Hi, we want a cheap folding camera quadcopter for people who have never owned a drone: hikers, families, holiday videos. We sell it under our own brand and a contract factory builds it, about 50,000 a year. Price decides this one, so every gram and every piece has to earn its place. The factory is a normal consumer electronics outfit. It has stamping, board assembly, painting, machining, its own tool room and plastics moulding, with the usual suppliers for motors, cells, modules, springs, fasteners, castings and rubber.

Folded, it should go in a bag pocket of 200 x 120 x 120 mm, battery in, nothing taken off. Ready to fly, keep it under 370 g. I need 27 minutes of hover on a budget of 36 W, and 1.8 N of lift from each rotor at full throttle. It unfolds by hand without tools, and the arms must stay put in flight. Beginners land badly, so assume 10 N on a single leg. Use is outdoors in dry weather, 0 to 40 °C, and also indoors, where it must hold its place without satellites.

The camera needs a steady picture, live on the phone, and must look anywhere from level to straight down. It should also notice obstacles on every side, out to about 8 m, with something that is safe for eyes. The battery swaps by hand in seconds, and a spare must charge on its own from any USB-C phone charger.

# The design

**1. What the brief asks in numbers**

I design for 329 g, so hover needs 0.81 N a rotor. Full throttle gives 4 × 1.8 = 7.2 N, 2.2 times the weight. The worst structural case is the landing: 10 N on one front leg, about 3 g for the whole aircraft. The bag pocket and the 27 minutes pull against each other, since long flight wants large rotors.

**2. Rotor size comes from the hover budget**

- Each rotor sweeps 151 mm: two blades of 70 mm on pivots 5.5 mm from the axis. The ideal hover power is 0.81^1.5 / √(2 × 1.2 × 0.0179) = 3.5 W. I estimate 5.9 W at the shaft (8.3 mN m at 6,800 rpm).
- Four rotors take 24 W. That leaves 12 W for drive losses and electronics.
- Rotors of 125 mm would need about a fifth more shaft power, at least 41 W in all, which leaves 22 minutes before the landing reserve.
- The blades fold back along the arms. Their tips then end about 10 mm short of the hinge axis, so they add nothing to the folded length.
- The motors are bought 1503 outrunners with direct drive, for 18 mN m at full thrust. The blades are PA6-GF30.

**3. The arms fold in two storeys**

- Each arm is 82.5 mm from hinge to rotor, and the hinges on one side stand 101 mm apart, so folded arms must overlap. Side by side on one level they would add a 25 mm pod on each flank, about 157 mm in all, and miss the pocket.
- So the rear arms sit 30.5 mm lower and fold forward under the front ones. The rear blade screws clear the front arm by 4 mm.
- The price is a fixed order: blades back, rear arms, then front arms.

**4. A hinge that clicks and carries leads**

- Wind and motor reaction ask an estimated 47 N mm. A plain friction joint at 2.85 mm radius would need 47 / (0.15 × 2.85) = 110 N of clamping to resist it. PC-ABS creeps under that.
- I use a three-notched acetal cam under a 26 N spring. Its 31° ramps at 2.85 mm radius resist 26 × 2.85 × tan 40° = 62 N mm, with the friction on the ramps. Rubbing at the pin's head and in the eye's bearings brings that to an estimated 80. The spring's force closes through pin, insert and lower plate, not through the shell screws.
- The eye turns on a 7.6 mm journal below and a 2.5 mm steel pin about 9 mm higher. Landing acts 96 mm out, so the pin sees 10 × 96 / 9 = 107 N. Even without help from its head it bends at about 590 MPa, against 940 for class 10.9, to which its 23MnB4 steel must be hardened.
- Where one side of the arm is open for the leads, the section has 450 mm⁴, and landing gives 10 × 90 × 6.7 / 450 = 13 MPa. A notch factor of 3 makes that 40, against about 50 at yield for PC-ABS.
- The leads wrap the eye's tube at 5.8 mm radius. Folding releases 5.8 × 1.97 = 11 mm, which a bow inside the body takes up.

**5. The body splits where the hinges need it**

The seam between lower and middle shell steps from z = 49 at the front to 24.8 at the rear. Each eye thus lies between a plate of the lower shell and one of the middle shell, and drops in from above. Eight screws from below close the shells. A separate top cover carries the turret and the satellite module, and is the only painted piece.

**6. A steady camera on two axes**

- Steadying by software alone would crop the picture. A third motor would add mass and cost for yaw, which the aircraft can largely hold itself. Fast yaw will show in the picture, so the firmware must slow the turns; how far is to be tested.
- Roll travels ±33°. Tilt runs from 22° up to 90° down.
- The tilt motor hangs 16 mm off the roll axis: 3.3 g × 9.81 × 16 mm = 0.5 mN m, against 2 mN m rated.
- Four hollow silicone dampers carry the gimbal on both sides of its centre of mass. I estimate 12 to 50 Hz on them, below the rotors' 113 Hz.

**7. One laser that looks everywhere**

- Fixed sensors on four sides mean four modules and blind diagonals. One class 1 module, rated for 10 m, on a turning head sees every bearing, and at z = 95 it looks over the blades.
- A full turn takes 2 s, so the head must favour the direction of flight.
- A wire loop replaces a slip ring, which limits travel to ±190°. A loose ring makes that stop, and the head homes on it.
- The geared motor gives 12 mN m at the head. Friction under a head of at most 14 g takes about 0.014 × 9.81 × 0.3 × 5 = 0.2 mN m; the lead's stiffness comes on top and is to be tested.

**8. Battery, power and heat**

- Two 2,200 mAh cells in series hold 7.6 × 2.2 = 16.7 Wh. A single-cell supply would double the estimated 17 A at full thrust.
- An empty pack would let the aircraft fall. So the firmware reckons the charge from voltage and current, and lands the aircraft when 1.7 Wh are left, enough for 2.8 minutes at 36 W.
- The pack slides in at the tail on two latches. It carries its own USB-C charger, so a spare charges alone. That puts a charge board in every pack.
- The video module's 1.5 W goes into an aluminium plate with 39 cm² of surface: 1.5 / (0.0039 × 10) = 38 K over the air. Belly vents feed it.
- A downward flow camera is there to hold position indoors.

**9. How the pieces are made at 50,000 a year**

- Shells, arms, covers, legs and gimbal: moulded PC-ABS. Battery case: PC-ABS V0, welded.
- Tray, camera case and turret housings: moulded ABS. Windows and light strip: PC.
- Cam, pinion and stop ring: acetal. Ring gear: PA6.
- Most mouldings have draft, and 3° edges where tool halves shut on each other. Gates stay off running faces. The arms are handed and differ from front to rear, so they need four cavities.
- Heat spreader: stamped. Pins and blade screws: cold headed, with one 1.5 mm key for both. Hinge springs: coiled from spring steel.
- Six circuit boards: FR4, etched and populated.
- Bought: motors, cells, modules, dampers, inserts, plugs and tapping screws.

**10. Assembly and service**

1. Build each arm with motor, leads, cover, spring and cam; the front ones also get leg, lamp and aerial.
2. Fit inserts, flow camera, spreader and video module in the lower shell, then hang the gimbal.
3. Set the arms on their journals and screw in the pins.
4. Plug in camera and aerials, solder the motor leads, lower the main board and screw the tray over it.
5. Build turret, cover and middle shell as one top. Its leads let it stand 60 mm open while they are plugged in.
6. Close from below, screw on the blades by hand of rotation, and slide in the battery.

Sockets with different pin-outs have different numbers of ways. Blades change from outside; a motor needs its arm cover off, the body open and its leads unsoldered from the main board, at the rear with the tray out too.

**11. Check against the brief**

- Folded size: met, about 176 x 107 x 104 mm over raised camera, latch grips and turret, in 200 x 120 x 120.
- Mass: met, 329 g against 370. The larger cells add about 5 g; size and mass must be reckoned again with the longer pack, body and blades.
- 27 minutes at 36 W: missed. 16.7 / 36 gives 27.9 minutes, but only by draining the pack. With 1.7 Wh kept back for the landing, 15.0 / 36 gives 25 minutes. The 36 W is missed too: hover is reckoned at 4.9 A, and 7.6 × 4.9 = 37 W leaves 24 minutes. The full time takes 16.2 Wh, or 17.9 with the reserve, and so cells of about 2,360 mAh. Before release these need a longer pack and body, longer blades to lift them within 36 W, and front legs moved clear of those blades when folded, all still to be worked out; hover time and the landing on the reserve are to be tested.
- 1.8 N a rotor: to be tested.
- 10 N on a leg: met by calculation for pin and arm root. Hinge plates and leg bond are to be tested.
- Arms stay open, no tools: 62 against 47 N mm; to be tested.
- Camera from level to straight down: met, 22° up to 90° down. Steadiness and live picture: to be tested.
- Obstacles on every side: met in hover, one bearing at a time and only at the head's height. Not shown in flight: 4 m/s covers the 8 m during one turn of the head, and the beam tilts with the body. A speed limit and the head's sweep must be worked out. Safe for eyes: met, class 1. Out to 8 m: the module is rated for 10 m, but its range in bright sun is to be tested.
- Indoor hold: to be tested.
- 0 to 40 °C: the video module reaches about 78 °C in the hottest air; if its data sheet allows less, the spreader must grow. That and the cells' output at 0 °C are to be tested.
- Battery swap by hand: met, two latches and one slide without tools; the seconds it takes and the latches' life are to be tested. Charging a spare from any USB-C phone charger: to be tested.
- Low price: not costed; pieces, tools and assembly must be priced before release.

Still open: the camera comes within about 6 mm of the ground as it tilts, and within about 2 mm at full roll, so rough ground can touch it. Longer front legs and higher rear feet must lift it; the pocket leaves 16 mm of height for them. The stop command acts in firmware; only the power button or pulling the battery isolates the motors. If the processor hangs, both mean reaching between the turning rear blades, so a watchdog timer on the main board must cut the gate drivers' supply when the processor's pulses stop for 0.1 s; it isn't in the model yet, and is to be tested. The gate drivers' pin order must be checked against their data sheet before boards are ordered. The model doesn't have the larger cells and what they bring with them yet: it still has the 2,200 mAh cells, the 70 mm blades, the present pack, body and front legs, and the unchecked pin order.

design.py (build123d, millimetres) builds the pieces and their assembly, and ends with product, the parts list, where each made piece names the folder of its shop programs. Its other words: bodies: what moves as one, the first standing still; joins: how the copies of a body hold; joints: a tree, each at 0 in the pose drawn; stops: copies that meet at the end of a range; couples: gears, screws, belts and cables; followers: pushed along until they touch; springs: their two ends; cables: drawn only; order: each copy with the way it comes from, and how far; show: about six seconds of the product at work; limbs: a latch, tab or flap that bends as part of its piece; yearly: how many are made in a year; spec: the ratings, loads, sizes and flows of such a product; drives: what moves each axis; tools: tool points with their payload; balances: it walks, flies, swims or balances. Part 1 of 4:

FILE: design.py
"""Folding camera quadcopter with a two-axis gimbal and a laser turret. The nose points to -y."""
import math
from functools import cache

from build123d import *


WALL, THIN = 1.2, 1.0  # walls of the shells, and of the small mouldings
DRAFT = 0.7
SLOPE = math.tan(math.radians(DRAFT))
SHUT_LEAN = math.tan(math.radians(3))  # of the edges of notches and shoulders, where the mould's halves shut on each other
RUN_ON = 25  # such notches are drawn so far past their wall, since the parting follows them out of the mould
COVE, RIB_COVE = 0.6, 0.3  # radii of inside corners between walls, and at the roots of ribs and bosses
GATE_SINK = 0.35  # depth of the flats that give a gate's stub 0.5 of room
PLAY = 0.25  # running clearance between mouldings
PILOT, CLEAR, WELL, BOSS = 1.3, 1.9, 3.6, 3.8  # for the 1.7 tapping screws
SMALL_PILOT, SMALL_CLEAR, SMALL_WELL, SMALL_BOSS = 1.1, 1.6, 3.0, 3.2  # for the 1.4 ones
SEAT_L, LEAD_IN, BOND = 2.9, 0.3, 0.1  # length without draft of seats, chamfer of bores, play of bonded seats
PCB = 1.0
FRONT, REAR = -1, 1
RIGHT, LEFT = 1, -1
ENDS, SIDES = (FRONT, REAR), (RIGHT, LEFT)

# Body. Outlines are the right-hand corners from nose to tail: x, y, radius.
NOSE, TAIL, WAIST = -93, 68, 24.9
BELLY, CHIN, FRONT_SEAM, REAR_SEAM, DECK = 10.5, 43, 49, 24.8, 60
HULL_FRONT, CHIN_COVE = -50, -17  # the cove under the chin runs back to here
PLAN = [(27.6, NOSE, 21.5), (32, -46, 60), (WAIST, -9, 40), (WAIST, TAIL, 2.8)]
BROW_PLAN = [(23.8, NOSE + 6, 19), (31.7, -45, 60), (WAIST - 0.2, -9, 40), (WAIST - 0.2, TAIL - 0.2, 2.6)]
HOOD_PLAN = [(22.4, NOSE + 4.8, 18), (32.6, -44, 36), (WAIST - 0.4, -10, 40), (WAIST - 0.4, TAIL - 0.4, 2.4)]
CHIN_PLAN = [*PLAN[:2], (23, 1, 3)]
HULL_PLAN = [(21.6, HULL_FRONT, 4), (22.2, -32, 40), (WAIST, -8, 40), (WAIST, TAIL, 2.8)]
SEAM_LINE = [(-4, FRONT_SEAM), (14, REAR_SEAM)]  # y, z
DECK_LINE = [(NOSE, 57.4), (-62, DECK), (-33, DECK), (TAIL, 45.8)]
# The hood: y, height of the crown, half width of the flat between the creases, fall of the flanks
HOOD_ROWS = [(-92, 57.9, 14, 0.15), (-84, 60.9, 14.5, 0.22), (-76, 63.4, 15.3, 0.32), (-68, 65.5, 16.3, 0.42), (-60, 67.4, 17.5, 0.5),
             (-52, 68.5, 20, 0.62), (-44, 68.5, 23, 0.8), (-36, 68.3, 23.3, 0.9), (-28, 67.9, 21.3, 0.95), (-20, 67.3, 19, 1),
             (-12, 66.5, 17.6, 1), (-4, 65.5, 17, 1), (4, 64.4, 17, 1), (12, 63.3, 17, 1), (20, 62.2, 17, 1), (28, 61, 17, 1),
             (36, 59.8, 17, 1), (44, 58.6, 17, 1), (52, 57.4, 17.1, 1), (60, 56, 17.2, 1), (68, 53.6, 17.3, 0.85), (76, 50, 17.3, 0.7)]
STRIP_Z, STRIP_H, STRIP_END, BROW = 52.6, 2, -68, 55.2
HOOD_ROUND, SEAM_GROOVE = 0.8, 0.4  # blend round the hood, and the groove on the seam round the nose

# Arms, in their own frame: hinge on the z axis, motor on +x, underside at z = 0; they fold toward +y.
HINGE_X, ARM_L, ARM_W, ARM_H = 35.5, 82.5, 10, 16
ROTOR_Y = 88.5
SWEEP = {FRONT: 26.5, REAR: 28}
FOLD = {FRONT: 113, REAR: 116}
ARM_Z = {FRONT: 42, REAR: 11.5}
HINGE_Y = {end: end * (ROTOR_Y - ARM_L * math.sin(math.radians(SWEEP[end]))) for end in ENDS}
ARM_WALL = 1.1
EYE_R, ROOT_LOW, ROOT_HIGH = 6.2, 2.5, 13.1
ROOT_WALL, ROOT_RUN, THRUST_PAD = 1.75, 25, 0.2  # thicker walls at the root, and the pad under the pin's head
EYE_ROOF, EYE_TUBE, WEB_T, WEB_RUN = 2.1, 10.2, 1.7, 16  # the leads pass round the tube, under the roof; a web ties it to the beam
KEEL = {FRONT: 8, REAR: 14}  # where the underside steps down
STEP, STEP_RUN = 17, 5  # where the back steps up
FACET = {FRONT: 0, REAR: 35}  # skew of that step
POD_R, POD_H, POD_TAPER, RIM_R, RIM_H = 12.7, 12.2, 0.05, 10.6, 13.8
SEAT_R, SEAT_Z, SEAT_T = 9.4, 9.8, 1.5  # the motor's seat
LEG_R, LEG_TURN, LEG_W, LEG_ROUND, LEG_TIP = 14.4, -19, 10.4, 3.2, 5.6
KNUCKLE_HIGH, KNUCKLE_FALL = 8.6, 32  # height over the leg's axis, slope of its top
STOP_X = -4.6  # face that the heel meets, from the hinge axis
LOWER_PLATE, UPPER_PLATE, PLATE_REACH, PLATE_LONG = 2.7, 3.4, 5.8, 16
BLADE_TURN = {(RIGHT, FRONT): 46, (LEFT, FRONT): -50, (RIGHT, REAR): -36, (LEFT, REAR): 56}
BLADE_LAG = {(RIGHT, FRONT): (1, -3), (LEFT, FRONT): (0, 0), (RIGHT, REAR): (0, -3), (LEFT, REAR): (0, -1)}

# Hinge. The eye turns on a journal of the lower plate and, 9 higher, on the pin, whose head sits in the upper plate.
# Pin and nut take the spring's 26 N, so it does not load the shells. The head bears on the eye's inboard side only: that tips the arm
# against both bearings the way that thrust and landing do, with 50 N mm against 14 of its weight, so that it has no play to rock through.
# On 31 degree ramps the detent holds 0.08 N m and is overcome with 0.11; wind and the motor's reaction ask 0.047.
PIN_D, PIN_HEAD_D, PIN_HEAD_H, PIN_THREAD = 2.5, 5, 2, 2.4  # a shoulder screw, M2, for the same key as the blades' screws
NUT_AF, NUT_H, NUT_MOUTH = 4, 2, 0.5  # a hexagon insert, M2; its mouth takes the run-out of the pin's thread
PLATE_Z, JOURNAL_D, JOURNAL_H = ROOT_LOW - 0.3, 7.6, 1.7
PIN_Z = PLATE_Z - LOWER_PLATE + NUT_H  # the shoulder is drawn down on the nut
PIN_L = ROOT_HIGH + THRUST_PAD - PIN_Z
LOBES, LOBE_IN, LOBE_OUT, LOBE_H, LOBE_TOP, LOBE_RAMP = (60, 180, 300), 2.3, 3.4, 0.6, 4, 20  # half the crest, and the ramp, in degrees
DETENT_LEAD = 5  # the cam rests so many degrees up the ramps, and so presses the arm on its stop
CAM_RISE = LOBE_H * DETENT_LEAD / LOBE_RAMP
CAM_D, CAM_H, CAM_Z, CAM_SKIRT = JOURNAL_D - 0.2, 1.6, PLATE_Z + JOURNAL_H + CAM_RISE, 3.4
KEY_W, KEY_Z = 1.6, CAM_Z + CAM_H + LOBE_H  # ribs in the eye, which run in slots of the cam's skirt
SPRING_D, SPRING_WIRE, SPRING_COILS, SPRING_PRELOAD, SPRING_SEAT = 4.8, 0.8, 3, 1.2, ROOT_HIGH - 1.9
SPRING_L = SPRING_SEAT - CAM_Z - CAM_H
GRIP, GRIP_L, GRIP_W, GRIP_H = (4.5, -57.5, 51.6), 4, 2.2, 6.8  # the sleeve that holds the right front arm's leads, beyond their slack bow
COVER_SCREWS, COVER_WELL = [(30, 0), (ARM_L, 8.2), (ARM_L, -8.2)], 2.7
ARM_RIBS, LEAD_CLIPS, LEAD_Y, POD_VENTS = (42, 54), (20, 48), 2.6, 4
ARM_LAMP = (-8, 1, 5.6, 0.8)  # from, to, width and thickness of its board, from the leg's axis
AERIAL_D, AERIAL_L, LEG_BORE, LEG_SPIGOT = 2.6, 28, 40, 3.4  # half a wave at 5.4 GHz

# Motors and blades. A rotor lifts 82 g at 6,800 rpm with 8.3 mN m, and 180 g at 10,000 rpm with 18 mN m.
BELL_D, MOTOR_H, BLADE_PIVOT = 17.8, 10.4, 5.5
BLADE_ROOT_D, BLADE_ROOT_H = 6.3, 5.3
# A blade from its pivot: x, leading and trailing edge in y, their heights, thickness
BLADE_ROWS = [(1, 2.1, -2.1, 3.8, 2.6, 2), (3.8, 3.6, -3.3, 4.3, 1.5, 1.7), (7, 5.8, -5.6, 4.8, -1, 1.5), (12, 7.2, -8, 5.1, -2.6, 1.4),
              (19, 7.3, -8.6, 5, -2.4, 1.3), (29, 7, -8, 4.5, -1.3, 1.2), (41, 6.3, -7, 4, 0, 1.1), (53, 5.5, -5.6, 3.4, 1, 1.05),
              (61, 4.8, -4.8, 3, 1.5, 1), (65.5, 4.1, -5.3, 2.7, 1.6, 1), (68.4, 2.3, -5.5, 2.4, 1.7, 0.95), (70, -0.8, -4.2, 2.1, 1.8, 0.9)]
BLADE_NOSE, BLADE_TRAIL, BLADE_CAMBER = 0.2, 0.3, 0.04  # land at the round nose, thickness of the trailing edge, share of the chord
BLADE_WEDGE = (0.8, 0.84)  # length of the wedge before the trailing edge, and its thickness
BLADE_SWING, BLADE_STOW = (-62, 120), 118  # until it meets the bell, and the bell's boss; stowed
SHOULDER_D, SHOULDER_H, BLADE_HEAD_D, BLADE_HEAD_H, BLADE_THREAD = 2.8, 4.9, 4.2, 1.1, 2.6  # the blade screw, M2
SOCKET_AF, SOCKET_DEPTH = 1.5, 1  # for a 1.5 hexagon key
RUN_OUT = 0.6  # counterbore in the bell for the end of its thread
MOTOR_HOLES, MOTOR_BASE, MOTOR_SHAFT = 4.5, 2.6, 1.5  # four M2 on the 9 mm circle of size 15 outrunners
STATOR_D, STACK_Z, STACK_H, TUBE_D = 15, 3.6, 3, 5.4
MOTOR_BEARINGS = (0.6, 5.4)  # 681X, 1.5 x 4 x 2

# Gimbal, about the point where its axes cross
GIMBAL = Vector(0, -85, 20.5)
CAMERA_W, CAMERA_H, CAMERA_FRONT, CAMERA_BACK, CAMERA_UP = 24.5, 21, 11, 8, 22
LENS_X, LENS_RING, LENS_BAR = -3.5, 11, (1.2, 0.5)  # the bar runs from the ring to the hood: width, height
CHEEK_D, CHEEK_IN, CHEEK_OUT = 15.5, 12.9, 18.8
YOKE_W, YOKE_H, YOKE_SIDE, YOKE_BACK = 3.6, 8, 18, 22
GIMBAL_MOTOR_D, GIMBAL_MOTOR_L, GIMBAL_SHAFT, GIMBAL_SHAFT_L, GIMBAL_FLAT, GIMBAL_HOLES = 13, 4.2, 3, 5, 1.25, 4
ROLL_FACE, ROLL_RANGE, TILT_STOP = 24.4, 33, 13.7
SLEEVE_D, SLEEVE_L, SLEEVE_WALL = 7, 5.6, 0.3  # its bore passes the camera's plug
LEAD_EXIT, LEAD_NOTCH, GROOVE_EXIT = 45, 1.8, 7.5  # the motors' leads leave their side, at this angle from the tapped holes
CAP_SCREW, CAP_EAR = 10.2, 3.8
GIMBAL_THREAD, GIMBAL_TAPPED, GIMBAL_CLEAR = 1.6, 2.8, 1.8  # M1.6 in the motors and their shafts
CUP_D, CUP_HOLES = GIMBAL_MOTOR_D + BOND, {RIGHT: GIMBAL_SHAFT + 0.6, LEFT: SLEEVE_D + BOND}
HANGER_BACK = ROLL_FACE + GIMBAL_MOTOR_L + WALL
HANGER_TOP, HANGER_L, HANGER_W, HANGER_CUP, HANGER_PLATE = 20.9, 31.5, 33.8, 7, 1.55
HANGER_RIB = (1.6, 13.6, 17.6, 20)  # thickness, lower edge behind and over the cheeks, and where it steps
ROLL_STOP = (2.6, 4.2, 10)  # the ribs that the yoke meets: from, to and length
DAMPERS, DAMPER_NECK, DAMPER_H = [(11, 2), (11, 25.4)], 3.2, 5  # ahead of and behind the gimbal's centre of mass, which lies at 9
DAMPER_BALL, DAMPER_ROUND, DAMPER_WALL, DAMPER_BORE = 6.6, 2, 0.8, 2  # hollow balls, soft enough to keep the rotors' shaking from the camera
DAMPER_Z, RECESS_R = GIMBAL.Z + HANGER_TOP + DAMPER_H, 4.4  # they hang in a recess of the chin
GIMBAL_WAY = (17, 4, 15)  # width, length and place of the slot for the gimbal's leads, which passes their plugs
CAMERA_SCREWS, CAMERA_WALL, CAMERA_RECESS, SENSOR_Z, LENS_HOLDER = [(9.1, 7.2), (9.1, -7.2)], 1.1, 2.2, 1.2, 9.4

# Turret, about its axis
TURRET_Y, TURRET_SEAT = -34.5, 63.5
PLINTH_R, PLINTH_BACK, PLINTH_TOP, PLINTH_BREAK, PLINTH_FALL = 15.7, 32, 71, 4, 7  # its top falls toward the tail, in degrees
FOOT_CHAMFER = 0.45  # the foot clears the cove of its seat in the hood
LOUVRE, LOUVRE_LEAN, LOUVRE_PITCH = (12.6, 13, 3.4, 17), 12, 1.4  # the grooved pads beside the cone: x, y, width, length
CONE_R, NECK_R, NECK_LOW, NECK_TOP = 13.2, 6.8, 79, 86
HEAD_W, HEAD_L, HEAD_H, HEAD_ROUND = 23, 20, 17.6, 3.8
HEAD_Z = NECK_TOP + PLAY + HEAD_H / 2  # its seam
EAR_X, EAR_W, EAR_H = 13.1, 4.8, 5.4
WINDOW_W, WINDOW_H = 19.6, 14
LASER_LENSES = [(3.5, 0, 11), (-5.6, -0.9, 4.6)]  # x, z, diameter
LASER_L = 8
SPINDLE_D, SPINDLE_SEAT, SPINDLE_FLAT, SPINDLE_BORE, BEARING_LOW = 9.2, 8.6, 3.95, 6, 75.5  # the bore passes the laser's plug
MODULE, RING_TEETH, PINION_TEETH, GEAR_Z, GEAR_W = 0.5, 36, 12, 66.4, 3.2
PINION_Y = MODULE * (RING_TEETH - PINION_TEETH) / 2
GEAR_MOTOR_D, GEAR_MOTOR_L, GEAR_SHAFT, GEAR_FLAT = 6, 17, 2, 0.7
TURRET_SCREWS = [(10.8, 9.5)]
# A lug on the ring gear takes a loose ring along for the last 30 degrees each way, until the ring's tab meets the base. At power-up
# the head homes on this stop, and the motor's Hall sensor counts from there
TURRET_RANGE, LUG_HALF, LUG_IN, LUG_OUT, LUG_H = 190, 10, 7, 9, 1.4
RING_PLAY = TURRET_RANGE - 180 + 2 * LUG_HALF
GEAR_TOP, GEAR_HUB = GEAR_Z + GEAR_W + THIN, SPINDLE_SEAT + 2.4

# Inside the body
SHOULDER_SCREWS = {FRONT: [(-7.7, 8), (-7.8, -7.4)], REAR: [(-7.7, 8)]}  # from the hinge
NOSE_SCREW, SHELL_GRIP, SPIGOT_D, SPIGOT_H = (23.5, -76), 1.8, 3.4, 1.2
HOOD_SCREWS = [(19, -66, 57.5), (18.5, 40, 48.5)]  # x, y, foot of the boss
TABS_Y = (20, 32)
FEET, FOOT_D, PAD_H = [(13, 58, 0), (13, -33, 1.5)], 8, 2.2  # x, y, height over the ground; the front ones carry it when it is folded
BOARD_Z, BOARD_W, BOARD_FRONT, BOARD_BACK = 17.3, 35, -46, 55
BOARD_SCREWS, TRAY_SCREWS = [(14.3, -42.5)], [(14.3, 0.5), (14.3, 41)]
# The spreader's two faces, 39 cm2 in all, shed the video module's 1.5 W with a rise of 38 K. Air enters at the belly and leaves at the four hinges.
SPREADER_Z, SPREADER_T, SPREADER_R, SPREADER = 15.1, 0.6, 2, (43.5, 3.2, 48.5)  # width, from, to; it ends short of the rear motors' solder joints
SPREADER_SCREWS, SPREADER_HOLE = [(-13.2, 7), (13.2, 7), (0, 45)], 5  # the rear tray screws' bosses pass through it
VIDEO, VIDEO_PCB, VIDEO_TONGUE = (20, 4, 30, 2.6), 0.8, -4.5  # width, from, to, height; its sockets stand on a tongue ahead of the spreader
VIDEO_PORT_Y, AERIAL_PORTS, CAMERA_PORT = -1.5, (7.8, -7.8, 4), -1.7
CONTROL_AERIAL = (35, 9, 0.2, 37)  # length, width, thickness, and height on the hull's front wall
VENT_PITCH, VENTS, VENT_Y = 3.4, 8, 24
FLOW_Y, FLOW_W, FLOW_LENS = -22, 12, 6
LAMP_Y, LAMP_W, LAMP_L, LAMP_Z, LAMP_SCREWS = -82.5, 32, 10, 51.6, [(4.5, -80)]
GPS_Y, GPS_W, GPS_Z, GPS_PITCH = 17, 27, 54, 22.6
SOCKET_H = 4.3
SOCKET_KINDS = {2: "Lamp", 3: "Flow", 4: "Laser", 5: "Turret", 6: "Signal", 7: "Gimbal"}  # each number of ways has one pin-out, so no swapped lead does harm
SOCKETS = {"nose lamp": (0, -42.8, 2), "left lamp": (-7.2, -42.8, 2), "right lamp": (7.2, -42.8, 2),  # x, y, ways
           "camera tilt": (5.5, -37.5, 7), "gimbal roll": (-5.5, -37.5, 7), "turret": (5.2, -30.6, 5), "laser": (-5.2, -30.6, 4),
           "satellite": (5.2, -24.6, 6), "flow": (-5.2, -24.6, 3), "video": (0, -18.6, 6)}
PHASE_PADS, PHASE_PITCH, SUPPLY_PAD = {FRONT: (11, -21), REAR: (5.5, 50.5)}, 3.5, (13.6, -37.3)  # the right-hand ones
NOSE_LAMP_PAD, ARM_LAMP_PAD = (10, 3), (-6, 1.3)
LEAD_CLAMP, PHASE_LEAD = 53.8, 1.2  # a rib of the tray presses the rear motors' leads on the board

# Battery, from the middle of its front face
BATTERY = Vector(0, -10, 32.9)
BATTERY_W, BATTERY_L, BATTERY_H, PACK_WALL = 37, 80.5, 22.2, 1.1
MELT, DIRECTOR_W = 0.3, 0.5  # the lid is drawn standing on its energy director; welding sinks it by MELT
CELL_W, CELL_L, CELL_H, CELL_Y = 34, 60, 9, 9.5  # 2 stay free over the two cells: 0.2 for tape, and 10 % for swelling
THERMISTOR, THERMISTOR_PAD = (-12, 52, 3.6, 12, 0.5), [(-9, -7), (-6.8, -7)]  # x, y, width, length, thickness on the upper cell; its wire holes
GUARD_BOARD_Y, PACK_BOARD_Y, PACK_BOARD_W, PACK_BOARD_H = 6, 72, 34, 18
CONTACT_W, CONTACT_H, CONTACTS, CONTACT_PITCH = 16, 7, 5, 2.5
BUTTON_X, BUTTON_D, GAUGE_LAMPS = 2.6, 6, (7.5, 9.8, 12.1, 14.4)
USB_X, USB_W, USB_T, USB_H = -13.2, 8.94, 3.26, 7.5  # USB Type-C receptacle, upright
CELL_PAD, GUARD_LINK, GAUGE_LINK = (13, 5.6), (15.2, 1), [(14.2, 7), (12.2, 7)]  # right-hand wire holes in the two boards
LATCH_ROOT, LATCH_X, LATCH_T, LATCH_H, LATCH_BARB, LATCH_END, LATCH_HOOK, LATCH_BEND = 57, 20.3, 2.2, 8, 1.1, 86.5, 1.5, 4.7
CATCH_Y = TAIL - 2.8  # face of the posts that the barbs catch on
LATCH_CATCH = CATCH_Y - BATTERY.Y - 0.3
TRAY_FRONT, TRAY_BACK, TRAY_TOP = BATTERY.Y - 1, TAIL - WALL - 0.2, 38
TRAY_FLOOR, BAY_TOP = BATTERY.Z - BATTERY_H / 2 - 0.1, BATTERY.Z + BATTERY_H / 2 + MELT + 0.2
TRAY_RAIL, RAMP_L, RAMP_H = BATTERY.Z - LATCH_H - 0.3, 3, 0.4  # its sides run on under the latches to the tail, and end in ramps
TRAY_LINE = [(-6, TRAY_TOP), (4, 30), (37, 30), (43, TRAY_RAIL)]
ROOF_RAIL = (14.4, 15.7, 1)  # from, to, and front end of the rails over the battery

# Power switch
TACT_SWITCH_W = 6  # body, both ways
TACT_SWITCH_H = 5  # height of the button's top over the board
TACT_SWITCH_HB = 3.5  # height of the body over the board
TACT_SWITCH_BUTTON = 3.5  # button diameter
TACT_SWITCH_RIM = 5  # height of the button's round part; below H if a square head for a cap stands on it
TACT_SWITCH_SQ = 0.0  # side of the square head, 0 if none
TACT_SWITCH_PX = 8  # terminals apart along x, middle of hole or pad
TACT_SWITCH_PY = 4.5  # terminals apart along y
TACT_SWITCH_LEG = 0.7  # terminal width
TACT_SWITCH_PIN = 0  # terminal length below the board's top, 0 for surface mount
TACT_SWITCH_SPAN = 9  # width over the terminals


# ---------------------------------------------------------------- drawing aids
def mirrored(half):
    """A whole outline from its right-hand corners."""
    return [*half, *((-x, y, r) for x, y, r in reversed(half))]


def oblong(x0, x1, y0, y1, r=0):
    return [(x0, y0, r), (x1, y0, r), (x1, y1, r), (x0, y1, r)]


def centred(w, h, r=0):
    return oblong(-w / 2, w / 2, -h / 2, h / 2, r)


def polar(r, degrees):
    return r * math.cos(math.radians(degrees)), r * math.sin(math.radians(degrees))


def sector(inner, outer, start, end):
    return [polar(inner, start), polar(outer, start), polar(outer, end), polar(inner, end)]


def pairs(*points):
    """The points, and their mirror images across x = 0."""
    return [(side * p[0], *p[1:]) for p in points for side in SIDES]


def outline(corners, z=0, inset=0):
    """A closed wire of lines and arcs through the corners (x, y, radius), drawn inward by inset."""
    points = [Vector(c[0], c[1], z) for c in corners]
    turn = math.copysign(1, sum(p.X * q.Y - q.X * p.Y for p, q in zip(points, points[1:] + points[:1])))
    bends = []
    for k, p in enumerate(points):
        a, b = (p - points[k - 1]).normalized(), (points[(k + 1) % len(points)] - p).normalized()
        angle = math.atan2(a.cross(b).Z, a.dot(b))
        p += Vector(-a.Y - b.Y, a.X + b.X) * (turn * inset / (1 + a.dot(b)))
        r = corners[k][2] if len(corners[k]) > 2 else 0
        run = max(r - inset * math.copysign(1, angle * turn), 0.2) * math.tan(abs(angle) / 2) if r else 0
        bends.append((p - a * run, a, p + b * run, run))
    edges = []
    for (start, way, stop, run), following in zip(bends, bends[1:] + bends[:1]):
        if run:
            edges.append(Edge.make_tangent_arc(start, way, stop))
        edges.append(Edge.make_line(stop, following[0]))
    return Wire(edges)


def stack(*levels):
    """A ruled loft through outlines: (corners, z, inset)."""
    return Solid.make_loft([outline(*level) for level in levels], ruled=True)


def prism(corners, z0, z1, inset=0):
    return Solid.extrude(Face(outline(corners, z0, inset)), (0, 0, z1 - z0))


def drafted(corners, z0, z1, inset=0, slope=SLOPE):
    """Full size at z0, narrowing toward z1."""
    return stack((corners, z0, inset), (corners, z1, inset + slope * abs(z1 - z0)))


def along_x(corners, x0, x1, inset=0):
    """A prism of an outline in y and z."""
    return Plane.YZ * prism(corners, x0, x1, inset)


def along_y(corners, y0, y1, inset=0):
    """A prism of an outline in x and z."""
    return Plane.XZ * prism(corners, -y0, -y1, inset)


def turned(*corners):
    """A solid of revolution about z, from corners (r, z, radius)."""
    return Solid.revolve(Plane.XZ * Face(outline(corners)), 360, Axis.Z)


def peg(d, z0, z1, slope=SLOPE):
    """A boss or a cored hole: diameter d at z0, narrowing toward z1."""
    return turned((0, z0), (d / 2, z0), (d / 2 - slope * abs(z1 - z0), z1), (0, z1))


def coved_peg(d, z0, z1):
    """A boss that stands on a wall at z0, with a cove round its root."""
    r, sunk, out = d / 2, z0 - math.copysign(0.3, z1 - z0), d / 2 + RIB_COVE + 0.1
    return turned((0, sunk), (out, sunk), (out, z0), (r, z0, RIB_COVE), (r - SLOPE * abs(z1 - z0), z1), (0, z1))


def rod(d, z0, z1):
    return peg(d, z0, z1, 0)


def bore(d, mouth, end, slope=0):
    """A hole with a lead-in at its mouth."""
    way = math.copysign(LEAD_IN, end - mouth)
    return turned((0, mouth), (d / 2 + LEAD_IN, mouth), (d / 2, mouth + way), (d / 2 - slope * abs(end - mouth), end), (0, end))


def beneath(line, lift=0):
    """All that lies under a side line (y, z), which runs on level at both ends."""
    line = [(-130, line[0][1]), *line, (110, line[-1][1])]
    return along_x([*((y, z + lift) for y, z in line), (110, -30), (-130, -30)], -70, 70)


def height(line, y):
    (y0, z0), (y1, z1) = next(pair for pair in zip(line, line[1:]) if y <= pair[1][0])
    return z0 + (z1 - z0) * (y - y0) / (y1 - y0)


def faired(rows, times=2):
    """Rows with further ones between them, on a smooth curve."""
    for _ in range(times - 1):
        ends = [[2 * a - b for a, b in zip(*rows[:2])], *rows, [2 * a - b for a, b in zip(rows[-1], rows[-2])]]
        middles = [[(9 * (b + c) - a - d) / 16 for a, b, c, d in zip(*ends[k:k + 4])] for k in range(len(rows) - 1)]
        rows = [row for pair in zip(rows, middles) for row in pair] + [rows[-1]]
    return rows


def flatted(d, flat, z0, z1):
    """A shaft, or its hole, with a flat toward +y."""
    return rod(d, z0, z1) - prism(oblong(-d, d, flat, d), z0, z1)


def sharp_edges(shape, inside=True, longer=2):
    """The edges of some length at which two faces meet in an inside corner, or in an outside one."""
    sides = {}
    for face in shape.faces():
        for edge in face.edges():
            if edge.length > longer:
                sides.setdefault(edge, []).append((face.normal_at(edge @ 0.5), edge % 0.5))
    found = ShapeList()
    for edge, faces in sides.items():
        (first, way), (second, _) = faces[0], faces[-1]
        if first.get_angle(second) > 50 and (first.cross(second).dot(way) < 0) == inside:
            found.append(edge)
    return found


def coved(shape, inside, z0, z1, *stations):
    """Rounds the sharp edges that lie between two heights, length by length between stations in y."""
    for y0, y1 in zip(stations, stations[1:]):
        zone = prism(oblong(-60, 60, y0, y1), 0, 100)
        length = shape & zone
        edges = sharp_edges(length, inside, 1).filter_by(lambda edge: z0 < edge.center().Z < z1 and y0 + 0.01 < edge.center().Y < y1 - 0.01)
        shape = shape - zone + length.fillet(COVE, edges)
    return shape


def rounded_end(shape, way, r=COVE):
    """Rounds the edges of a solid's top (way = 1) or bottom."""
    return shape.fillet(r, max(shape.faces(), key=lambda face: way * face.center().Z).edges())


def handed(shape, hand):
    with BuildPart() as piece:
        add(shape if hand > 0 else shape.mirror(Plane.XZ))
    return piece.part


# ---------------------------------------------------------------- the skin
def shoulder_point(end, x, y):
    """From the right-hand hinge: x outward, y the way that the arm folds."""
    return HINGE_X + x, HINGE_Y[end] - end * y


def shoulder_plan(end, corners):
    return [(*shoulder_point(end, x, y), *r) for x, y, *r in corners]


def both(shape):
    return [shape, shape.mirror(Plane.YZ)]


def splayed(corners, rise):
    """A shoulder's outline, with the ends that leave the body's wall leant outward over a rise."""
    return [(x, y + math.copysign(SHUT_LEAN * rise, y) * (abs(y) > 10), *r) for x, y, *r in corners]


def plate_low(end):
    """Top of the plate under an arm's eye."""
    return ARM_Z[end] + PLATE_Z


def plate_high(end):
    """Underside of the plate over it."""
    return ARM_Z[end] + ROOT_HIGH + THRUST_PAD


SEAM = {FRONT: FRONT_SEAM, REAR: REAR_SEAM}
LOWER_SHOULDER = [(-15, -10.6), (-4, -10.6, 1), (-2.6, -5.2, 1.5), (PLATE_REACH - 0.3, -5.2, 4), (PLATE_REACH - 0.3, 5.2, 4), (-2.8, 5.2, 1.5), (-4.55, 8.4), (-4.55, 11.2, 0.8), (-15, 11.2)]
UPPER_SHOULDER = [(-13, -6.4), (3, -5.2, 1.6), (PLATE_REACH, -2.4, 1.6), (PLATE_REACH, PLATE_LONG - 4, 1.6), (2.6, PLATE_LONG - 0.6, 1.6), (-13, PLATE_LONG + 1)]


@cache
def hull_body(inset=0):
    plan = mirrored(HULL_PLAN)
    floor = [(x, y, max(r, 4) if inset else r) for x, y, r in plan]  # inside, its corners leave room for the cove
    return stack((floor, BELLY + inset, 2.4 + inset * 0.5), (plan, BELLY + 3 + inset * 0.3, 0.3 + inset), (plan, REAR_SEAM - 1, inset + 0.01), (plan, FRONT_SEAM + 2 + inset, inset - 0.3))


@cache
def chin_body(inset=0):
    plan = mirrored(CHIN_PLAN)
    return stack((plan, CHIN + inset, 2 + inset * 0.5), (plan, CHIN + 2 + inset * 0.4, 0.6 + inset), (plan, FRONT_SEAM + 3 + inset, inset + 0.1))


@cache
def lower_skin():
    with BuildPart() as skin:
        add(coved(hull_body() + chin_body(), True, CHIN - 0.1, CHIN + 0.1, NOSE - 1, CHIN_COVE))
        for end in ENDS:
            under = plate_low(end) - LOWER_PLATE
            rise = SEAM[end] + 1 - under
            add(both(stack((shoulder_plan(end, splayed(LOWER_SHOULDER, rise)), under + rise, 0), (shoulder_plan(end, LOWER_SHOULDER), under, SLOPE * rise))))
    return skin.part


@cache
def band_body(inset=0):
    """The middle shell's wall, and its deck."""
    plan = mirrored(PLAN)
    walls = stack((plan, REAR_SEAM - 2 - inset, inset - 0.31), (plan, BROW - inset * 0.5, inset + 0.08), (mirrored(BROW_PLAN), DECK + 0.5 - inset * 0.5, inset))
    return walls & beneath(DECK_LINE, -inset)


@cache
def middle_skin():
    with BuildPart() as skin:
        add(band_body())
        for end in ENDS:
            plan, top = shoulder_plan(end, UPPER_SHOULDER), plate_high(end) + UPPER_PLATE
            foot = shoulder_plan(end, splayed(UPPER_SHOULDER, top - 0.7 - SEAM[end]))
            add(both(stack((foot, SEAM[end] - 1, -0.1), (plan, top - 1.7, 0.05), (plan, top, 1.9))))
    return skin.part


def arm_pocket(end, up, grow=0):
    """The room that an arm sweeps between its plates, with the window for its leads."""
    folded = FOLD[end] - SWEEP[end]
    flank = [tuple(a + b for a, b in zip(polar(u, folded), polar(ARM_W / 2, folded + 90))) for u in (4.9, 22)]
    plan = shoulder_plan(end, [(STOP_X, -14), (STOP_X, -4.8), (-16, -4.4), (-16, 4.8), (*flank[0], 1.5), flank[1], (PLATE_REACH + RUN_ON, 22), (PLATE_REACH + RUN_ON, -14)])
    start = plate_high(end) + grow if up else plate_low(end) - grow
    return drafted(plan, start, SEAM[end] + (-4 if up else 4), -grow - 0.1 * up, -SLOPE)


def hood_section(y, top, flat, fall, drop):
    lean = drop * (math.hypot(1, fall) - 1) / (fall + 0.2)
    edge, crease = flat - lean, top - drop - 0.8
    half = [(edge / 2, top - drop - 0.1), (edge - 2, crease + 0.2), (edge, crease), (edge + 2, crease - 2 * fall), (40, crease - (40 - edge) * fall)]
    poles = [(-x, y, z) for x, z in reversed(half)] + [(0, y, top - drop + 0.05)] + [(x, y, z) for x, z in half]
    crown = Edge.make_bspline(poles, [0] * 3 + list(range(len(poles) - 2)) + [len(poles) - 3] * 3, 3)
    corners = [poles[-1], (40, y, 15), (-40, y, 15), poles[0]]
    return Wire([crown, *(Edge.make_line(p, q) for p, q in zip(corners, corners[1:]))])


@cache
def hood_body(inset=0):
    crown = Solid.make_loft([hood_section(*row, inset) for row in HOOD_ROWS])
    return crown & drafted(mirrored(HOOD_PLAN), 30 - inset, 72, inset - 0.25)


def arm_section(inset):
    half = ARM_W / 2
    return mirrored([(half + 0.06 - inset, -2 - inset, 0), (half - 0.2 - inset, ARM_H - inset, max(1 - inset, 0.3))])


def keel_line(end, lift=0):
    return [(-30, ROOT_LOW + lift), (KEEL[end], ROOT_LOW + lift), (KEEL[end] + STEP_RUN, lift), (ARM_L + 45, lift)]


def under_arm(end, lift=0):
    return along_y([*keel_line(end, lift), (ARM_L + 45, -60), (-30, -60)], -35, 35)


LEG_PLACE = Pos(ARM_L, 0) * Rot(0, 0, LEG_TURN) * Pos(LEG_R, 0)
KNUCKLE_TOP = LEG_PLACE * Pos(0, 0, KNUCKLE_HIGH) * Rot(0, KNUCKLE_FALL, 0)


def knuckle_plan(start=-8):
    return [(start, -LEG_W / 2), (LEG_W / 2, -LEG_W / 2, LEG_ROUND), (LEG_W / 2, LEG_W / 2, LEG_ROUND), (start, LEG_W / 2)]


@cache
def arm_body(end, inset=0):
    """Beam, eye and pod as one solid that runs on past the underside; with an inset, the room in it."""
    low, top, ramp = -1 - inset, ROOT_HIGH - inset, ARM_L - POD_R - 1.5
    with BuildPart() as body:
        add(along_x(arm_section(inset), 0, ARM_L - SEAT_R - inset))
        add(Pos(STEP, 0) * Rot(0, 0, -FACET[end]) * Pos(inset * 0.3, 0) * along_y([(-40, top), (0, top), (STEP_RUN * 1.4, top + 3.5), (-40, top + 3.5)], -25, 25), mode=Mode.SUBTRACT)
        add(along_y([(ramp - 1 - inset * 0.4, POD_H + 0.4 - inset), (ARM_L, POD_H + 0.4 - inset), (ARM_L, ARM_H + 1), (ramp - 6 - inset * 0.4, ARM_H + 1)], -8, 8), mode=Mode.SUBTRACT)
        add(peg(2 * (EYE_R - inset * 0.9), low, top))
        r = POD_R - inset
        if inset:  # the room lies under the motor's seat
            floor = SEAT_Z - SEAT_T * inset / ARM_WALL
            add(Pos(ARM_L, 0) * peg(2 * r, low, floor, POD_TAPER))
        else:
            add(Pos(ARM_L, 0) * turned((0, low), (r, low), (r - POD_TAPER * (POD_H - low), POD_H, 1), (RIM_R, POD_H + 0.7), (RIM_R - 0.1, RIM_H, 0.4), (SEAT_R, RIM_H), (SEAT_R - 0.1, SEAT_Z), (0, SEAT_Z)))
            x, y = (-STOP_X, 8.4)
            add(Rot(0, 0, SWEEP[end]) * drafted([(-x, -3), (-x, -y, 0.5), (-1.5, -y + 0.6, 2), (4, -5.4), (2, -1)], ROOT_LOW, top).moved(Pos(0.02, 0)))  # heel
        if end == FRONT:
            knuckle = LEG_PLACE * drafted(knuckle_plan(), low, 14, inset)
            knuckle -= KNUCKLE_TOP * prism(centred(40, 30), -inset, 15)
            add(knuckle - Pos(ARM_L, 0) * rod(2 * (SEAT_R + 1 + inset * 0.1), SEAT_Z - SEAT_T - 0.5, 20))
    return body.part


def blade_section(x, lead, trail, high, low, t):
    """A cambered aerofoil with a round nose. The melt wants 0.8 up to the wedge that closes it"""
    y, z = 0.55 * lead + 0.45 * trail, 0.55 * high + 0.45 * low + 2.25 * BLADE_CAMBER * (lead - trail)
    run, thick = BLADE_WEDGE
    aft = low + (z - low) * run / (y - trail)
    backs = [Edge.make_bezier((x, lead, high + s * BLADE_NOSE / 2), (x, lead - 0.05, high + s * 0.7 * t), (x, y, z + s * 0.5 * t), (x, trail + run, aft + s * thick / 2)) for s in (1, -1)]
    tail = [backs[0] @ 1, (x, trail, low + BLADE_TRAIL / 2), (x, trail, low - BLADE_TRAIL / 2), backs[1] @ 1]
    return Wire([backs[0], *(Edge.make_line(p, q) for p, q in zip(tail, tail[1:])), backs[1], Edge.make_line(backs[1] @ 0, backs[0] @ 0)])


@cache
def blade_body():
    return Solid.make_loft([blade_section(*row) for row in faired(BLADE_ROWS)])


def plinth_plan(back=PLINTH_BACK):
    return mirrored([(PLINTH_R, -PLINTH_R, PLINTH_R - 0.2), (PLINTH_R, back, 7)])


@cache
def turret_body(inset=0):
    with BuildPart() as body:
        add(stack((plinth_plan(), TURRET_SEAT - inset, inset), (plinth_plan(), PLINTH_TOP - 1.2 - inset * 0.4, inset + 0.1), (plinth_plan(), PLINTH_TOP - inset, 1.3 + inset * 0.4)))
        add(Pos(0, PLINTH_BREAK, PLINTH_TOP - inset) * Rot(-PLINTH_FALL, 0, 0) * prism(oblong(-20, 20, 0, 40), 0, 6), mode=Mode.SUBTRACT)
        r, neck, top = CONE_R - inset * 1.2, NECK_R - inset, NECK_TOP - inset
        add(turned((0, PLINTH_TOP - 3), (r + 0.05, PLINTH_TOP - 3), (r, PLINTH_TOP + 0.1), (neck + 0.9, NECK_LOW - inset * 0.3), (neck, NECK_LOW + 0.3 - inset * 0.3), (neck - 0.1, top), (0, top)))
    return body.part


@cache
def head_body(up, inset=0):
    """Half the laser head, from its seam at z = 0 upward (up = 1) or downward."""
    half, top = HEAD_W / 2 - inset, up * (HEAD_H / 2 - inset)
    section = mirrored([(half, -up * inset, 0), (half - 0.15, top, HEAD_ROUND - inset)])
    with BuildPart() as body:
        add(along_y(section, -HEAD_L, HEAD_L))
        add(drafted(centred(HEAD_W + 6, HEAD_L), -up * 2, up * HEAD_H, inset - 0.03), mode=Mode.INTERSECT)
        if not inset:
            add(drafted(centred(2 * EAR_X + EAR_W, EAR_W + 1.6, 1.4), 0, up * EAR_H))
    return body.part


def camera_body(depth, inset=0):
    """Half the camera's case, drawn along z from its seam."""
    plan = centred(CAMERA_W, CAMERA_H, 2.2)
    return stack((plan, -inset, inset), (plan, depth - 0.6 - inset, inset + 0.15), (plan, depth - inset, inset + 0.6))


def hand(side, end):
    """1 where the arm folds anticlockwise, seen from above."""
    return -side * end


def arm_place(side, end):
    return Pos(side * HINGE_X, HINGE_Y[end], ARM_Z[end]) * Rot(0, 0, 90 - side * (90 - end * SWEEP[end]))


def rotor_place(side, end):
    return Pos((arm_place(side, end) * Pos(ARM_L, 0, SEAT_Z)).position) * Rot(0, 0, BLADE_TURN[side, end])


# ---------------------------------------------------------------- body
def shell_screws(end):
    return pairs(*(shoulder_point(end, *p) for p in SHOULDER_SCREWS[end]), *[NOSE_SCREW] * (end == FRONT))


def hinge_axes(end):
    return pairs((HINGE_X, HINGE_Y[end]))


def lobes(grow=0):
    """The detent's three ridges on z = 0, with radial flanks."""
    sunk = 0.2
    top, foot = (math.tan(math.radians(a)) for a in (LOBE_TOP, LOBE_TOP + LOBE_RAMP * (1 + sunk / LOBE_H)))
    ends = [Wire.make_polygon([(x, -x * foot, -sunk), (x, x * foot, -sunk), (x, x * top, LOBE_H), (x, -x * top, LOBE_H)]) for x in (LOBE_IN - grow, LOBE_OUT + grow)]
    return [Rot(0, 0, angle) * Solid.make_loft(ends, ruled=True) for angle in LOBES]


def hexagon(across):
    return [polar(across / math.sqrt(3), 60 * k) for k in range(6)]


def grip_place(side):
    return Pos(side * GRIP[0], *GRIP[1:]) * Rot(0, 0, 90)


def damper_recess(grow=0):
    (x, front), (_, back) = DAMPERS
    plan = oblong(-x - RECESS_R, x + RECESS_R, GIMBAL.Y + front - RECESS_R, GIMBAL.Y + back + RECESS_R, RECESS_R)
    return drafted(plan, CHIN - 1, DAMPER_Z + grow, -grow)


def battery_way(grow=0):
    """The tail's opening for the battery and its latches."""
    half, low, top = BATTERY_W / 2 + PLAY + grow, TRAY_FLOOR - 0.1 - grow, BAY_TOP + grow
    wide = LATCH_X + LATCH_T + 0.15 + grow
    step, foot, out = BATTERY.Z + 0.5 + grow, REAR_SEAM - 1, TAIL + RUN_ON
    window = lambda lean: mirrored([(wide + lean * (step - foot), foot, 0), (wide, step, 0), (half + lean * (top - step), step, 0), (half, top, 0)])
    lower = along_y(mirrored([(half, low, 0), (half + SHUT_LEAN * (REAR_SEAM + 2 - low), REAR_SEAM + 2, 0)]), TAIL - 4, out)
    upper = along_y(window(SLOPE), TAIL - 4, TAIL - 1.5) + along_y(window(SHUT_LEAN), TAIL - 1.5, out)  # the latches' posts stay upright
    return lower, upper


def make_lower_shell():
    floor, recess_top = BELLY + WALL, DAMPER_Z + WALL
    with BuildPart() as room:
        add(rounded_end(hull_body(WALL), -1))
        add(chin_body(WALL))
        add(rounded_end(damper_recess(WALL), 1, COVE + WALL), mode=Mode.SUBTRACT)
        fillet(sharp_edges(room.part, False).filter_by(lambda edge: abs(edge.center().Z - CHIN - WALL) < 0.01 and edge.center().Y < HULL_FRONT - 2), COVE)
        add(drafted(oblong(-WALL / 2, WALL / 2, TAIL - 5, TAIL), BELLY, TRAY_FLOOR - WALL), mode=Mode.SUBTRACT)  # carries the tray's end
        with Locations(*shell_screws(FRONT)):
            add(peg(WELL + 2.3, CHIN, FRONT_SEAM + 6), mode=Mode.SUBTRACT)
        for y in TABS_Y:
            add(both(drafted(oblong(WAIST - 2.5, WAIST, y - 1.5, y + 1.5), BELLY, REAR_SEAM + 1)), mode=Mode.SUBTRACT)
    with BuildPart() as shell:
        add(lower_skin())
        add(beneath(SEAM_LINE), mode=Mode.INTERSECT)
        for x, y, z in pairs(*FEET):
            add(Pos(x, y) * peg(FOOT_D + 1, BELLY + 0.5, z + PAD_H, 0.05))
        fillet(sharp_edges(shell.part).filter_by(lambda edge: abs(edge.center().Z - BELLY) < 0.01), COVE)
        add([room.part, rounded_end(damper_recess(), 1)], mode=Mode.SUBTRACT)
        for y in TABS_Y:  # tongues that locate the middle shell
            add(both(drafted(oblong(WAIST - 2.25, WAIST - 1.15, y - 1.2, y + 1.2), REAR_SEAM - 1, REAR_SEAM + 1.8)))
        for x, y, z in pairs(*FEET):
            add(Pos(x, y) * rounded_end(peg(FOOT_D + 1 - 2 * WALL, floor + 0.5, z + PAD_H + WALL, 0.05), -1), mode=Mode.SUBTRACT)
        with Locations(*pairs(*((GRIP[0] + way * (GRIP_W + WALL - 0.2) / 2, GRIP[1]) for way in SIDES))):  # forks that squeeze the leads' sleeves
            add(drafted(centred(WALL, 2.6), recess_top - 0.1, GRIP[2] + GRIP_H / 2, -0.08, 0.009))
        add(battery_way()[0], mode=Mode.SUBTRACT)
        for end in ENDS:
            low, under = plate_low(end), plate_low(end) - LOWER_PLATE
            add(both(arm_pocket(end, False)), mode=Mode.SUBTRACT)
            top = low + JOURNAL_H
            with Locations(*hinge_axes(end)):  # the eye's journal, the pin's bore and the nut's pocket
                add(turned((0, low - 0.3), (JOURNAL_D / 2, low - 0.3), (JOURNAL_D / 2, top - LEAD_IN), (JOURNAL_D / 2 - LEAD_IN, top), (0, top)))
                add(bore(PIN_D + 0.1, top, under), mode=Mode.SUBTRACT)
                add(prism(hexagon(NUT_AF - 0.04), under - 1, under + NUT_H), mode=Mode.SUBTRACT)
            for side in SIDES:
                add([Pos(0, 0, PLATE_Z + JOURNAL_H) * arm_place(side, end) * Rot(0, 0, -hand(side, end) * DETENT_LEAD) * ridge for ridge in lobes()])
            with Locations(*shell_screws(end)):
                add(peg(WELL + 0.1, under - 1, SEAM[end] - SPIGOT_H - SHELL_GRIP), mode=Mode.SUBTRACT)
                add(peg(SPIGOT_D + 0.2, SEAM[end], SEAM[end] - SPIGOT_H, 0.08), mode=Mode.SUBTRACT)
                add(rod(CLEAR, under, SEAM[end] + 1), mode=Mode.SUBTRACT)
        with Locations(*pairs(shoulder_point(REAR, -7.8, -7.6))):  # cores out the rear stops
            add(peg(3, BELLY, REAR_SEAM - WALL), mode=Mode.SUBTRACT)
        for places, boss, pilot, base, top in ((pairs(*BOARD_SCREWS, *TRAY_SCREWS), BOSS, PILOT, floor, BOARD_Z),
                                               (SPREADER_SCREWS, SMALL_BOSS, SMALL_PILOT, floor, SPREADER_Z),
                                               (pairs(*LAMP_SCREWS), SMALL_BOSS, SMALL_PILOT, recess_top, LAMP_Z)):
            with Locations(*places):
                add(coved_peg(boss + 0.2, base, top))
                add(rod(pilot, max(base - 0.5, top - 5), top), mode=Mode.SUBTRACT)
        with Locations((0, FLOW_Y)):  # pocket and window of the downward camera
            add(prism(centred(FLOW_W + 2.2, FLOW_W + 2.2, 1.3), floor - 0.3, floor + 2))
            add(prism(centred(FLOW_W + 0.3, FLOW_W + 0.3, 0.4), floor, floor + 3), mode=Mode.SUBTRACT)
            add(rod(FLOW_LENS + 0.3, BELLY, floor), mode=Mode.SUBTRACT)
        add(prism(oblong(-9, 9, VIDEO_PORT_Y - 0.5, VIDEO_PORT_Y + 0.5), floor - 0.3, SPREADER_Z - VIDEO[3]))  # backs the video module's sockets
        with BuildSketch(Plane.XY.offset(BELLY)):  # vents under the video module and its spreader
            with Locations((0, VENT_Y)), GridLocations(10.6, VENT_PITCH, 4, VENTS):
                SlotOverall(9, 1.6)
        extrude(amount=WALL, mode=Mode.SUBTRACT)
        with BuildSketch(Plane.XY.offset(DAMPER_Z)):  # for the gimbal's dampers and leads
            with Locations(*((x, GIMBAL.Y + y) for x, y in pairs(*DAMPERS))):
                Circle(DAMPER_NECK / 2)
            with Locations((0, GIMBAL.Y + GIMBAL_WAY[2])):
                SlotOverall(*GIMBAL_WAY[:2])
        extrude(amount=WALL, mode=Mode.SUBTRACT)
    return shell.part


def strip_slot(grow=0):
    return prism(oblong(-40, 40, NOSE - 30, STRIP_END + grow), STRIP_Z - grow, STRIP_Z + STRIP_H + grow) - prism(mirrored(PLAN), 40, DECK, 2.2)


def make_middle_shell():
    (ridge, _), (_, tail) = DECK_LINE[-2:]
    brow_end = ridge + (TAIL - ridge) * (DECK - WALL / 2 - BROW) / (DECK - tail)  # where the deck has sunk to the brow's foot
    with BuildPart() as room:
        add(coved(band_body(WALL), False, BAY_TOP, DECK, NOSE - 1, ridge, brow_end, TAIL + 1))
        with Locations(*shell_screws(FRONT)):
            add(peg(BOSS + 1, DECK + 1, FRONT_SEAM), mode=Mode.SUBTRACT)
        for x, y, z in pairs(*HOOD_SCREWS):
            add(Pos(x, y) * peg(BOSS + 3, z + 5, z - WALL), mode=Mode.SUBTRACT)
        add(both(drafted(oblong(*ROOF_RAIL, TAIL), DECK - 3, BAY_TOP, -0.05, 0.009)), mode=Mode.SUBTRACT)
        add(both(drafted(oblong(LATCH_X + 1, WAIST + 1, CATCH_Y, TAIL + 1), DECK_LINE[-1][1] + 1, REAR_SEAM - 1, 0, 0.009)), mode=Mode.SUBTRACT)  # the latches' posts
    with BuildPart() as shell:
        add(middle_skin())
        add(beneath(SEAM_LINE), mode=Mode.SUBTRACT)
        add(room.part, mode=Mode.SUBTRACT)
        add(both(arm_pocket(FRONT, True)), mode=Mode.SUBTRACT)
        add(battery_way()[1], mode=Mode.SUBTRACT)
        add(strip_slot(), mode=Mode.SUBTRACT)
        add(prism(oblong(-40, 40, NOSE - 5, STRIP_END), FRONT_SEAM, FRONT_SEAM + SEAM_GROOVE) - prism(mirrored(PLAN), 40, DECK, SEAM_GROOVE), mode=Mode.SUBTRACT)
        add(prism(oblong(-14.2, 14.2, -76, 52, 4), 40, DECK + 1), mode=Mode.SUBTRACT)  # the deck is open under the hood
        for x, y, z in pairs(*HOOD_SCREWS):
            add([Pos(x, y) * peg(BOSS + 0.7, z + 5, z), Pos(x, y) * rod(CLEAR, z - 2, z)], mode=Mode.SUBTRACT)
        for end in ENDS:
            with Locations(*hinge_axes(end)):
                add(bore(PIN_HEAD_D + 0.1, plate_high(end), plate_high(end) + PIN_HEAD_H + 0.2), mode=Mode.SUBTRACT)
            with Locations(*shell_screws(end)):
                add(peg(SPIGOT_D, SEAM[end], SEAM[end] - SPIGOT_H, 0.08))  # locates the shells at the hinge
                add(bore(PILOT + 0.05, SEAM[end] - SPIGOT_H, SEAM[end] + (8.2 if end == FRONT else UPPER_PLATE), 0.01), mode=Mode.SUBTRACT)
    return shell.part

def make_light_strip():
    plan = mirrored(PLAN)
    with BuildPart() as strip:
        add(prism(plan, STRIP_Z + 0.05, STRIP_Z + STRIP_H - 0.05, 0.05))
        add(prism(plan, STRIP_Z - 2, STRIP_Z + 3, 2), mode=Mode.SUBTRACT)
        add(prism(oblong(-40, 40, STRIP_END - 0.03, TAIL + 1), STRIP_Z - 2, STRIP_Z + 3), mode=Mode.SUBTRACT)
    return strip.part


def gps_screws():
    return pairs((GPS_PITCH / 2, GPS_Y - GPS_PITCH / 2), (GPS_PITCH / 2, GPS_Y + GPS_PITCH / 2))


def turret_seat(grow):
    plan = plinth_plan(PLINTH_BACK + GATE_SINK)  # with room behind the plinth for its gate
    return Pos(0, TURRET_Y) * drafted(plan, TURRET_SEAT - grow, 75, -0.15 - grow, -SLOPE)


def make_top_cover():
    with BuildPart() as room:
        add(rounded_end(hood_body(WALL), 1))
        add(turret_seat(WALL), mode=Mode.SUBTRACT)
        fillet(sharp_edges(room.part, False).filter_by(lambda edge: edge.center().Z > TURRET_SEAT), COVE)
    with BuildPart() as cover:
        add(hood_body())
        fillet(cover.faces().sort_by(Axis.Z)[-1].edges(), HOOD_ROUND)
        add(beneath(DECK_LINE), mode=Mode.SUBTRACT)
        add(rounded_end(turret_seat(0), -1), mode=Mode.SUBTRACT)
        add(room.part, mode=Mode.SUBTRACT)
        for places, boss, pilot in ((pairs(*HOOD_SCREWS), BOSS, PILOT), ([(*p, GPS_Z + PCB) for p in gps_screws()], SMALL_BOSS, SMALL_PILOT)):
            for x, y, z in places:
                add(Pos(x, y) * peg(boss + 0.3, z + 12, z) & hood_body(WALL / 2))
                add(Pos(x, y) * peg(pilot + 0.05, z, z + 12, 0.01) & hood_body(WALL - 0.1), mode=Mode.SUBTRACT)
        with BuildSketch(Plane.XY.offset(TURRET_SEAT)):  # for the turret's motor, leads and screws
            with Locations((0, TURRET_Y + PINION_Y - 3.4)):
                SlotOverall(16.2, 9.2, rotation=90)
            with Locations(*((x, TURRET_Y + y) for x, y in pairs(*TURRET_SCREWS))):
                Circle(CLEAR / 2)
        extrude(amount=-WALL, mode=Mode.SUBTRACT)
    return cover.part


def tray_body(inset=0):
    half = BATTERY_W / 2 + PLAY + WALL + 0.1
    return drafted(oblong(-half, half, TRAY_FRONT - WALL - 0.1, TRAY_BACK + 2 * inset, 0), TRAY_TOP + 1 + inset, TRAY_FLOOR - WALL + inset, inset - 0.1)


def tray_mouth():
    """The ramps that lead the battery in."""
    half = BATTERY_W / 2 + PLAY
    ends = [Plane.XZ * outline(mirrored([(half + grow, TRAY_FLOOR - grow, COVE), (half + grow + 0.1, TRAY_RAIL + 1, 0)]), -y)
            for y, grow in ((TRAY_BACK - 2 * RAMP_L, -RAMP_H), (TRAY_BACK + RAMP_L, 2 * RAMP_H))]
    return Solid.make_loft(ends, ruled=True)


def tray_notch(grow=0):
    """For the battery's plug."""
    half, low = CONTACT_W / 2, BATTERY.Z - CONTACT_H / 2
    return along_y(mirrored([(half, low, 0), (half + SHUT_LEAN * (TRAY_TOP + 1 - low), TRAY_TOP + 1, 0)]), TRAY_FRONT - RUN_ON, TRAY_FRONT + 1, -grow)


def tray_end(grow=0):
    """Leans the ends of the rails."""
    end, low, top = TRAY_BACK - grow, TRAY_FLOOR - 2 * WALL, TRAY_RAIL + 1
    return along_x([(end - SHUT_LEAN * (top - low), low), (end + 2, low), (end + 2, top), (end, top)], -WAIST, WAIST)


def make_battery_tray():
    top = BOARD_Z + PCB
    with BuildPart() as tray:
        add(tray_body())
        add(tray_body(WALL), mode=Mode.SUBTRACT)
        fillet(sharp_edges(tray.part), COVE)
        add(beneath(TRAY_LINE), mode=Mode.INTERSECT)
        add([tray_mouth(), tray_end(), tray_notch()], mode=Mode.SUBTRACT)
        add(drafted(oblong(-11, 11, LEAD_CLAMP - 0.6, LEAD_CLAMP + 0.6), TRAY_FLOOR - 0.5, top + PHASE_LEAD - 0.1))
        add(both(drafted(oblong(13, 14.2, TRAY_FRONT - 0.6, BATTERY.Y + 0.03), TRAY_FLOOR - 0.3, TRAY_FLOOR + 5)))  # stops for the battery
        with Locations(*pairs(*TRAY_SCREWS)):
            add(coved_peg(WELL + 2.2, TRAY_FLOOR - WALL, top))
            add(peg(WELL + 0.1, TRAY_FLOOR + 1, top + WALL), mode=Mode.SUBTRACT)
            add(rod(CLEAR, top, TRAY_FLOOR), mode=Mode.SUBTRACT)
        with BuildSketch(Plane.XY.offset(TRAY_FLOOR)):
            with Locations((0, 18)), GridLocations(1, 16, 1, 3):
                RectangleRounded(18, 12, 2)
        extrude(amount=-WALL, mode=Mode.SUBTRACT)
    return tray.part


def make_heat_spreader():
    with BuildPart() as plate:
        with BuildSketch():
            with Locations((0, (SPREADER[1] + SPREADER[2]) / 2)):
                RectangleRounded(SPREADER[0], SPREADER[2] - SPREADER[1], SPREADER_R)
            with Locations(*SPREADER_SCREWS):
                Circle(SMALL_CLEAR / 2, mode=Mode.SUBTRACT)
            with Locations(*pairs(TRAY_SCREWS[1])):
                Circle(SPREADER_HOLE / 2, mode=Mode.SUBTRACT)
        extrude(amount=SPREADER_T)
    return plate.part


def board(x0, x1, y0, y1, thickness, holes=(), hole=0):
    with BuildPart() as bare:
        with BuildSketch():
            with Locations(((x0 + x1) / 2, (y0 + y1) / 2)):
                RectangleRounded(x1 - x0, y1 - y0, 1)
            if holes:
                with Locations(*holes):
                    Circle(hole / 2, mode=Mode.SUBTRACT)
        extrude(amount=thickness)
    return bare.part


def make_main_board():
    return board(-BOARD_W / 2, BOARD_W / 2, BOARD_FRONT, BOARD_BACK, PCB, pairs(*BOARD_SCREWS, *TRAY_SCREWS), CLEAR)


def make_nose_lamp_board():
    return board(-LAMP_W / 2, LAMP_W / 2, -LAMP_L / 2, LAMP_L / 2, PCB, [(x, y - LAMP_Y) for x, y in pairs(*LAMP_SCREWS)], SMALL_CLEAR)


def make_arm_lamp_board():
    return board(ARM_LAMP[0], ARM_LAMP[1], -ARM_LAMP[2] / 2, ARM_LAMP[2] / 2, ARM_LAMP[3])


def make_guard_board():
    return board(-PACK_BOARD_W / 2, PACK_BOARD_W / 2, -PACK_BOARD_H / 2, PACK_BOARD_H / 2, PCB)


def make_charge_board():
    return board(-PACK_BOARD_W / 2, PACK_BOARD_W / 2, -PACK_BOARD_H / 2, PACK_BOARD_H / 2, PCB)


# ---------------------------------------------------------------- arms and propellers
def lead_notch(grow=0):
    """The side of the eye and of the beam's root is open, so that the leads sweep the whole fold without meeting an edge."""
    plan = [(0, 1.5), (8.4, 1.5), (8.4, 2.6), (6.6, 4.2, 1), (6.6, 9), (-9, 9), (-9, -1.2), (-3, -0.4)]
    return drafted(plan, ROOT_HIGH - EYE_ROOF + grow, -2, -grow, -SHUT_LEAN)


def lamp_window(inset=0):
    return drafted(oblong(-1.7, 3.4, -3.1, 3.1, 0.8), 2, 14, inset - 0.1)


def motor_screws():
    return [polar(MOTOR_HOLES, 45 + 90 * k) for k in range(4)]


def root_walls(grow=0):
    """Thicken the arm's walls next to the eye."""
    inner = ARM_W / 2 - ROOT_WALL - grow
    wall = drafted([(2, inner), (ROOT_RUN - 3, inner), (ROOT_RUN + grow, ARM_W / 2 - 0.9), (ROOT_RUN + grow, ARM_W), (2, ARM_W)], ARM_H, -3, -0.1)
    return [wall, wall.mirror(Plane.XZ)]


def eye_tube():
    return peg(EYE_TUBE + 0.1, ROOT_HIGH, -3, 0.009)


def eye_fill():
    """The eye is a tube of full height, with a thick roof and a web into the beam."""
    web = drafted(oblong(2, WEB_RUN, -WEB_T / 2 - 0.2, WEB_T / 2 - 0.2), ARM_H, ROOT_LOW + ARM_WALL + 0.2, -0.1, 0.009)
    return [prism(oblong(-8, 3, -8, 8), -3, ROOT_HIGH), eye_tube(), peg(2 * EYE_R + 5, ROOT_HIGH, ROOT_HIGH - EYE_ROOF), web]


def eye_keys():
    """Three ribs with pointed ends, which find the cam's slots."""
    rib = lambda half: oblong(SPRING_D / 2 + 0.15, JOURNAL_D / 2 + 0.4, -half, half)
    key = stack((rib(0.3), KEY_Z, 0.04), (rib(KEY_W / 2), KEY_Z + 0.5, 0.04), (rib(KEY_W / 2), SPRING_SEAT + 0.3, -0.01))
    return [Rot(0, 0, angle) * key for angle in LOBES]
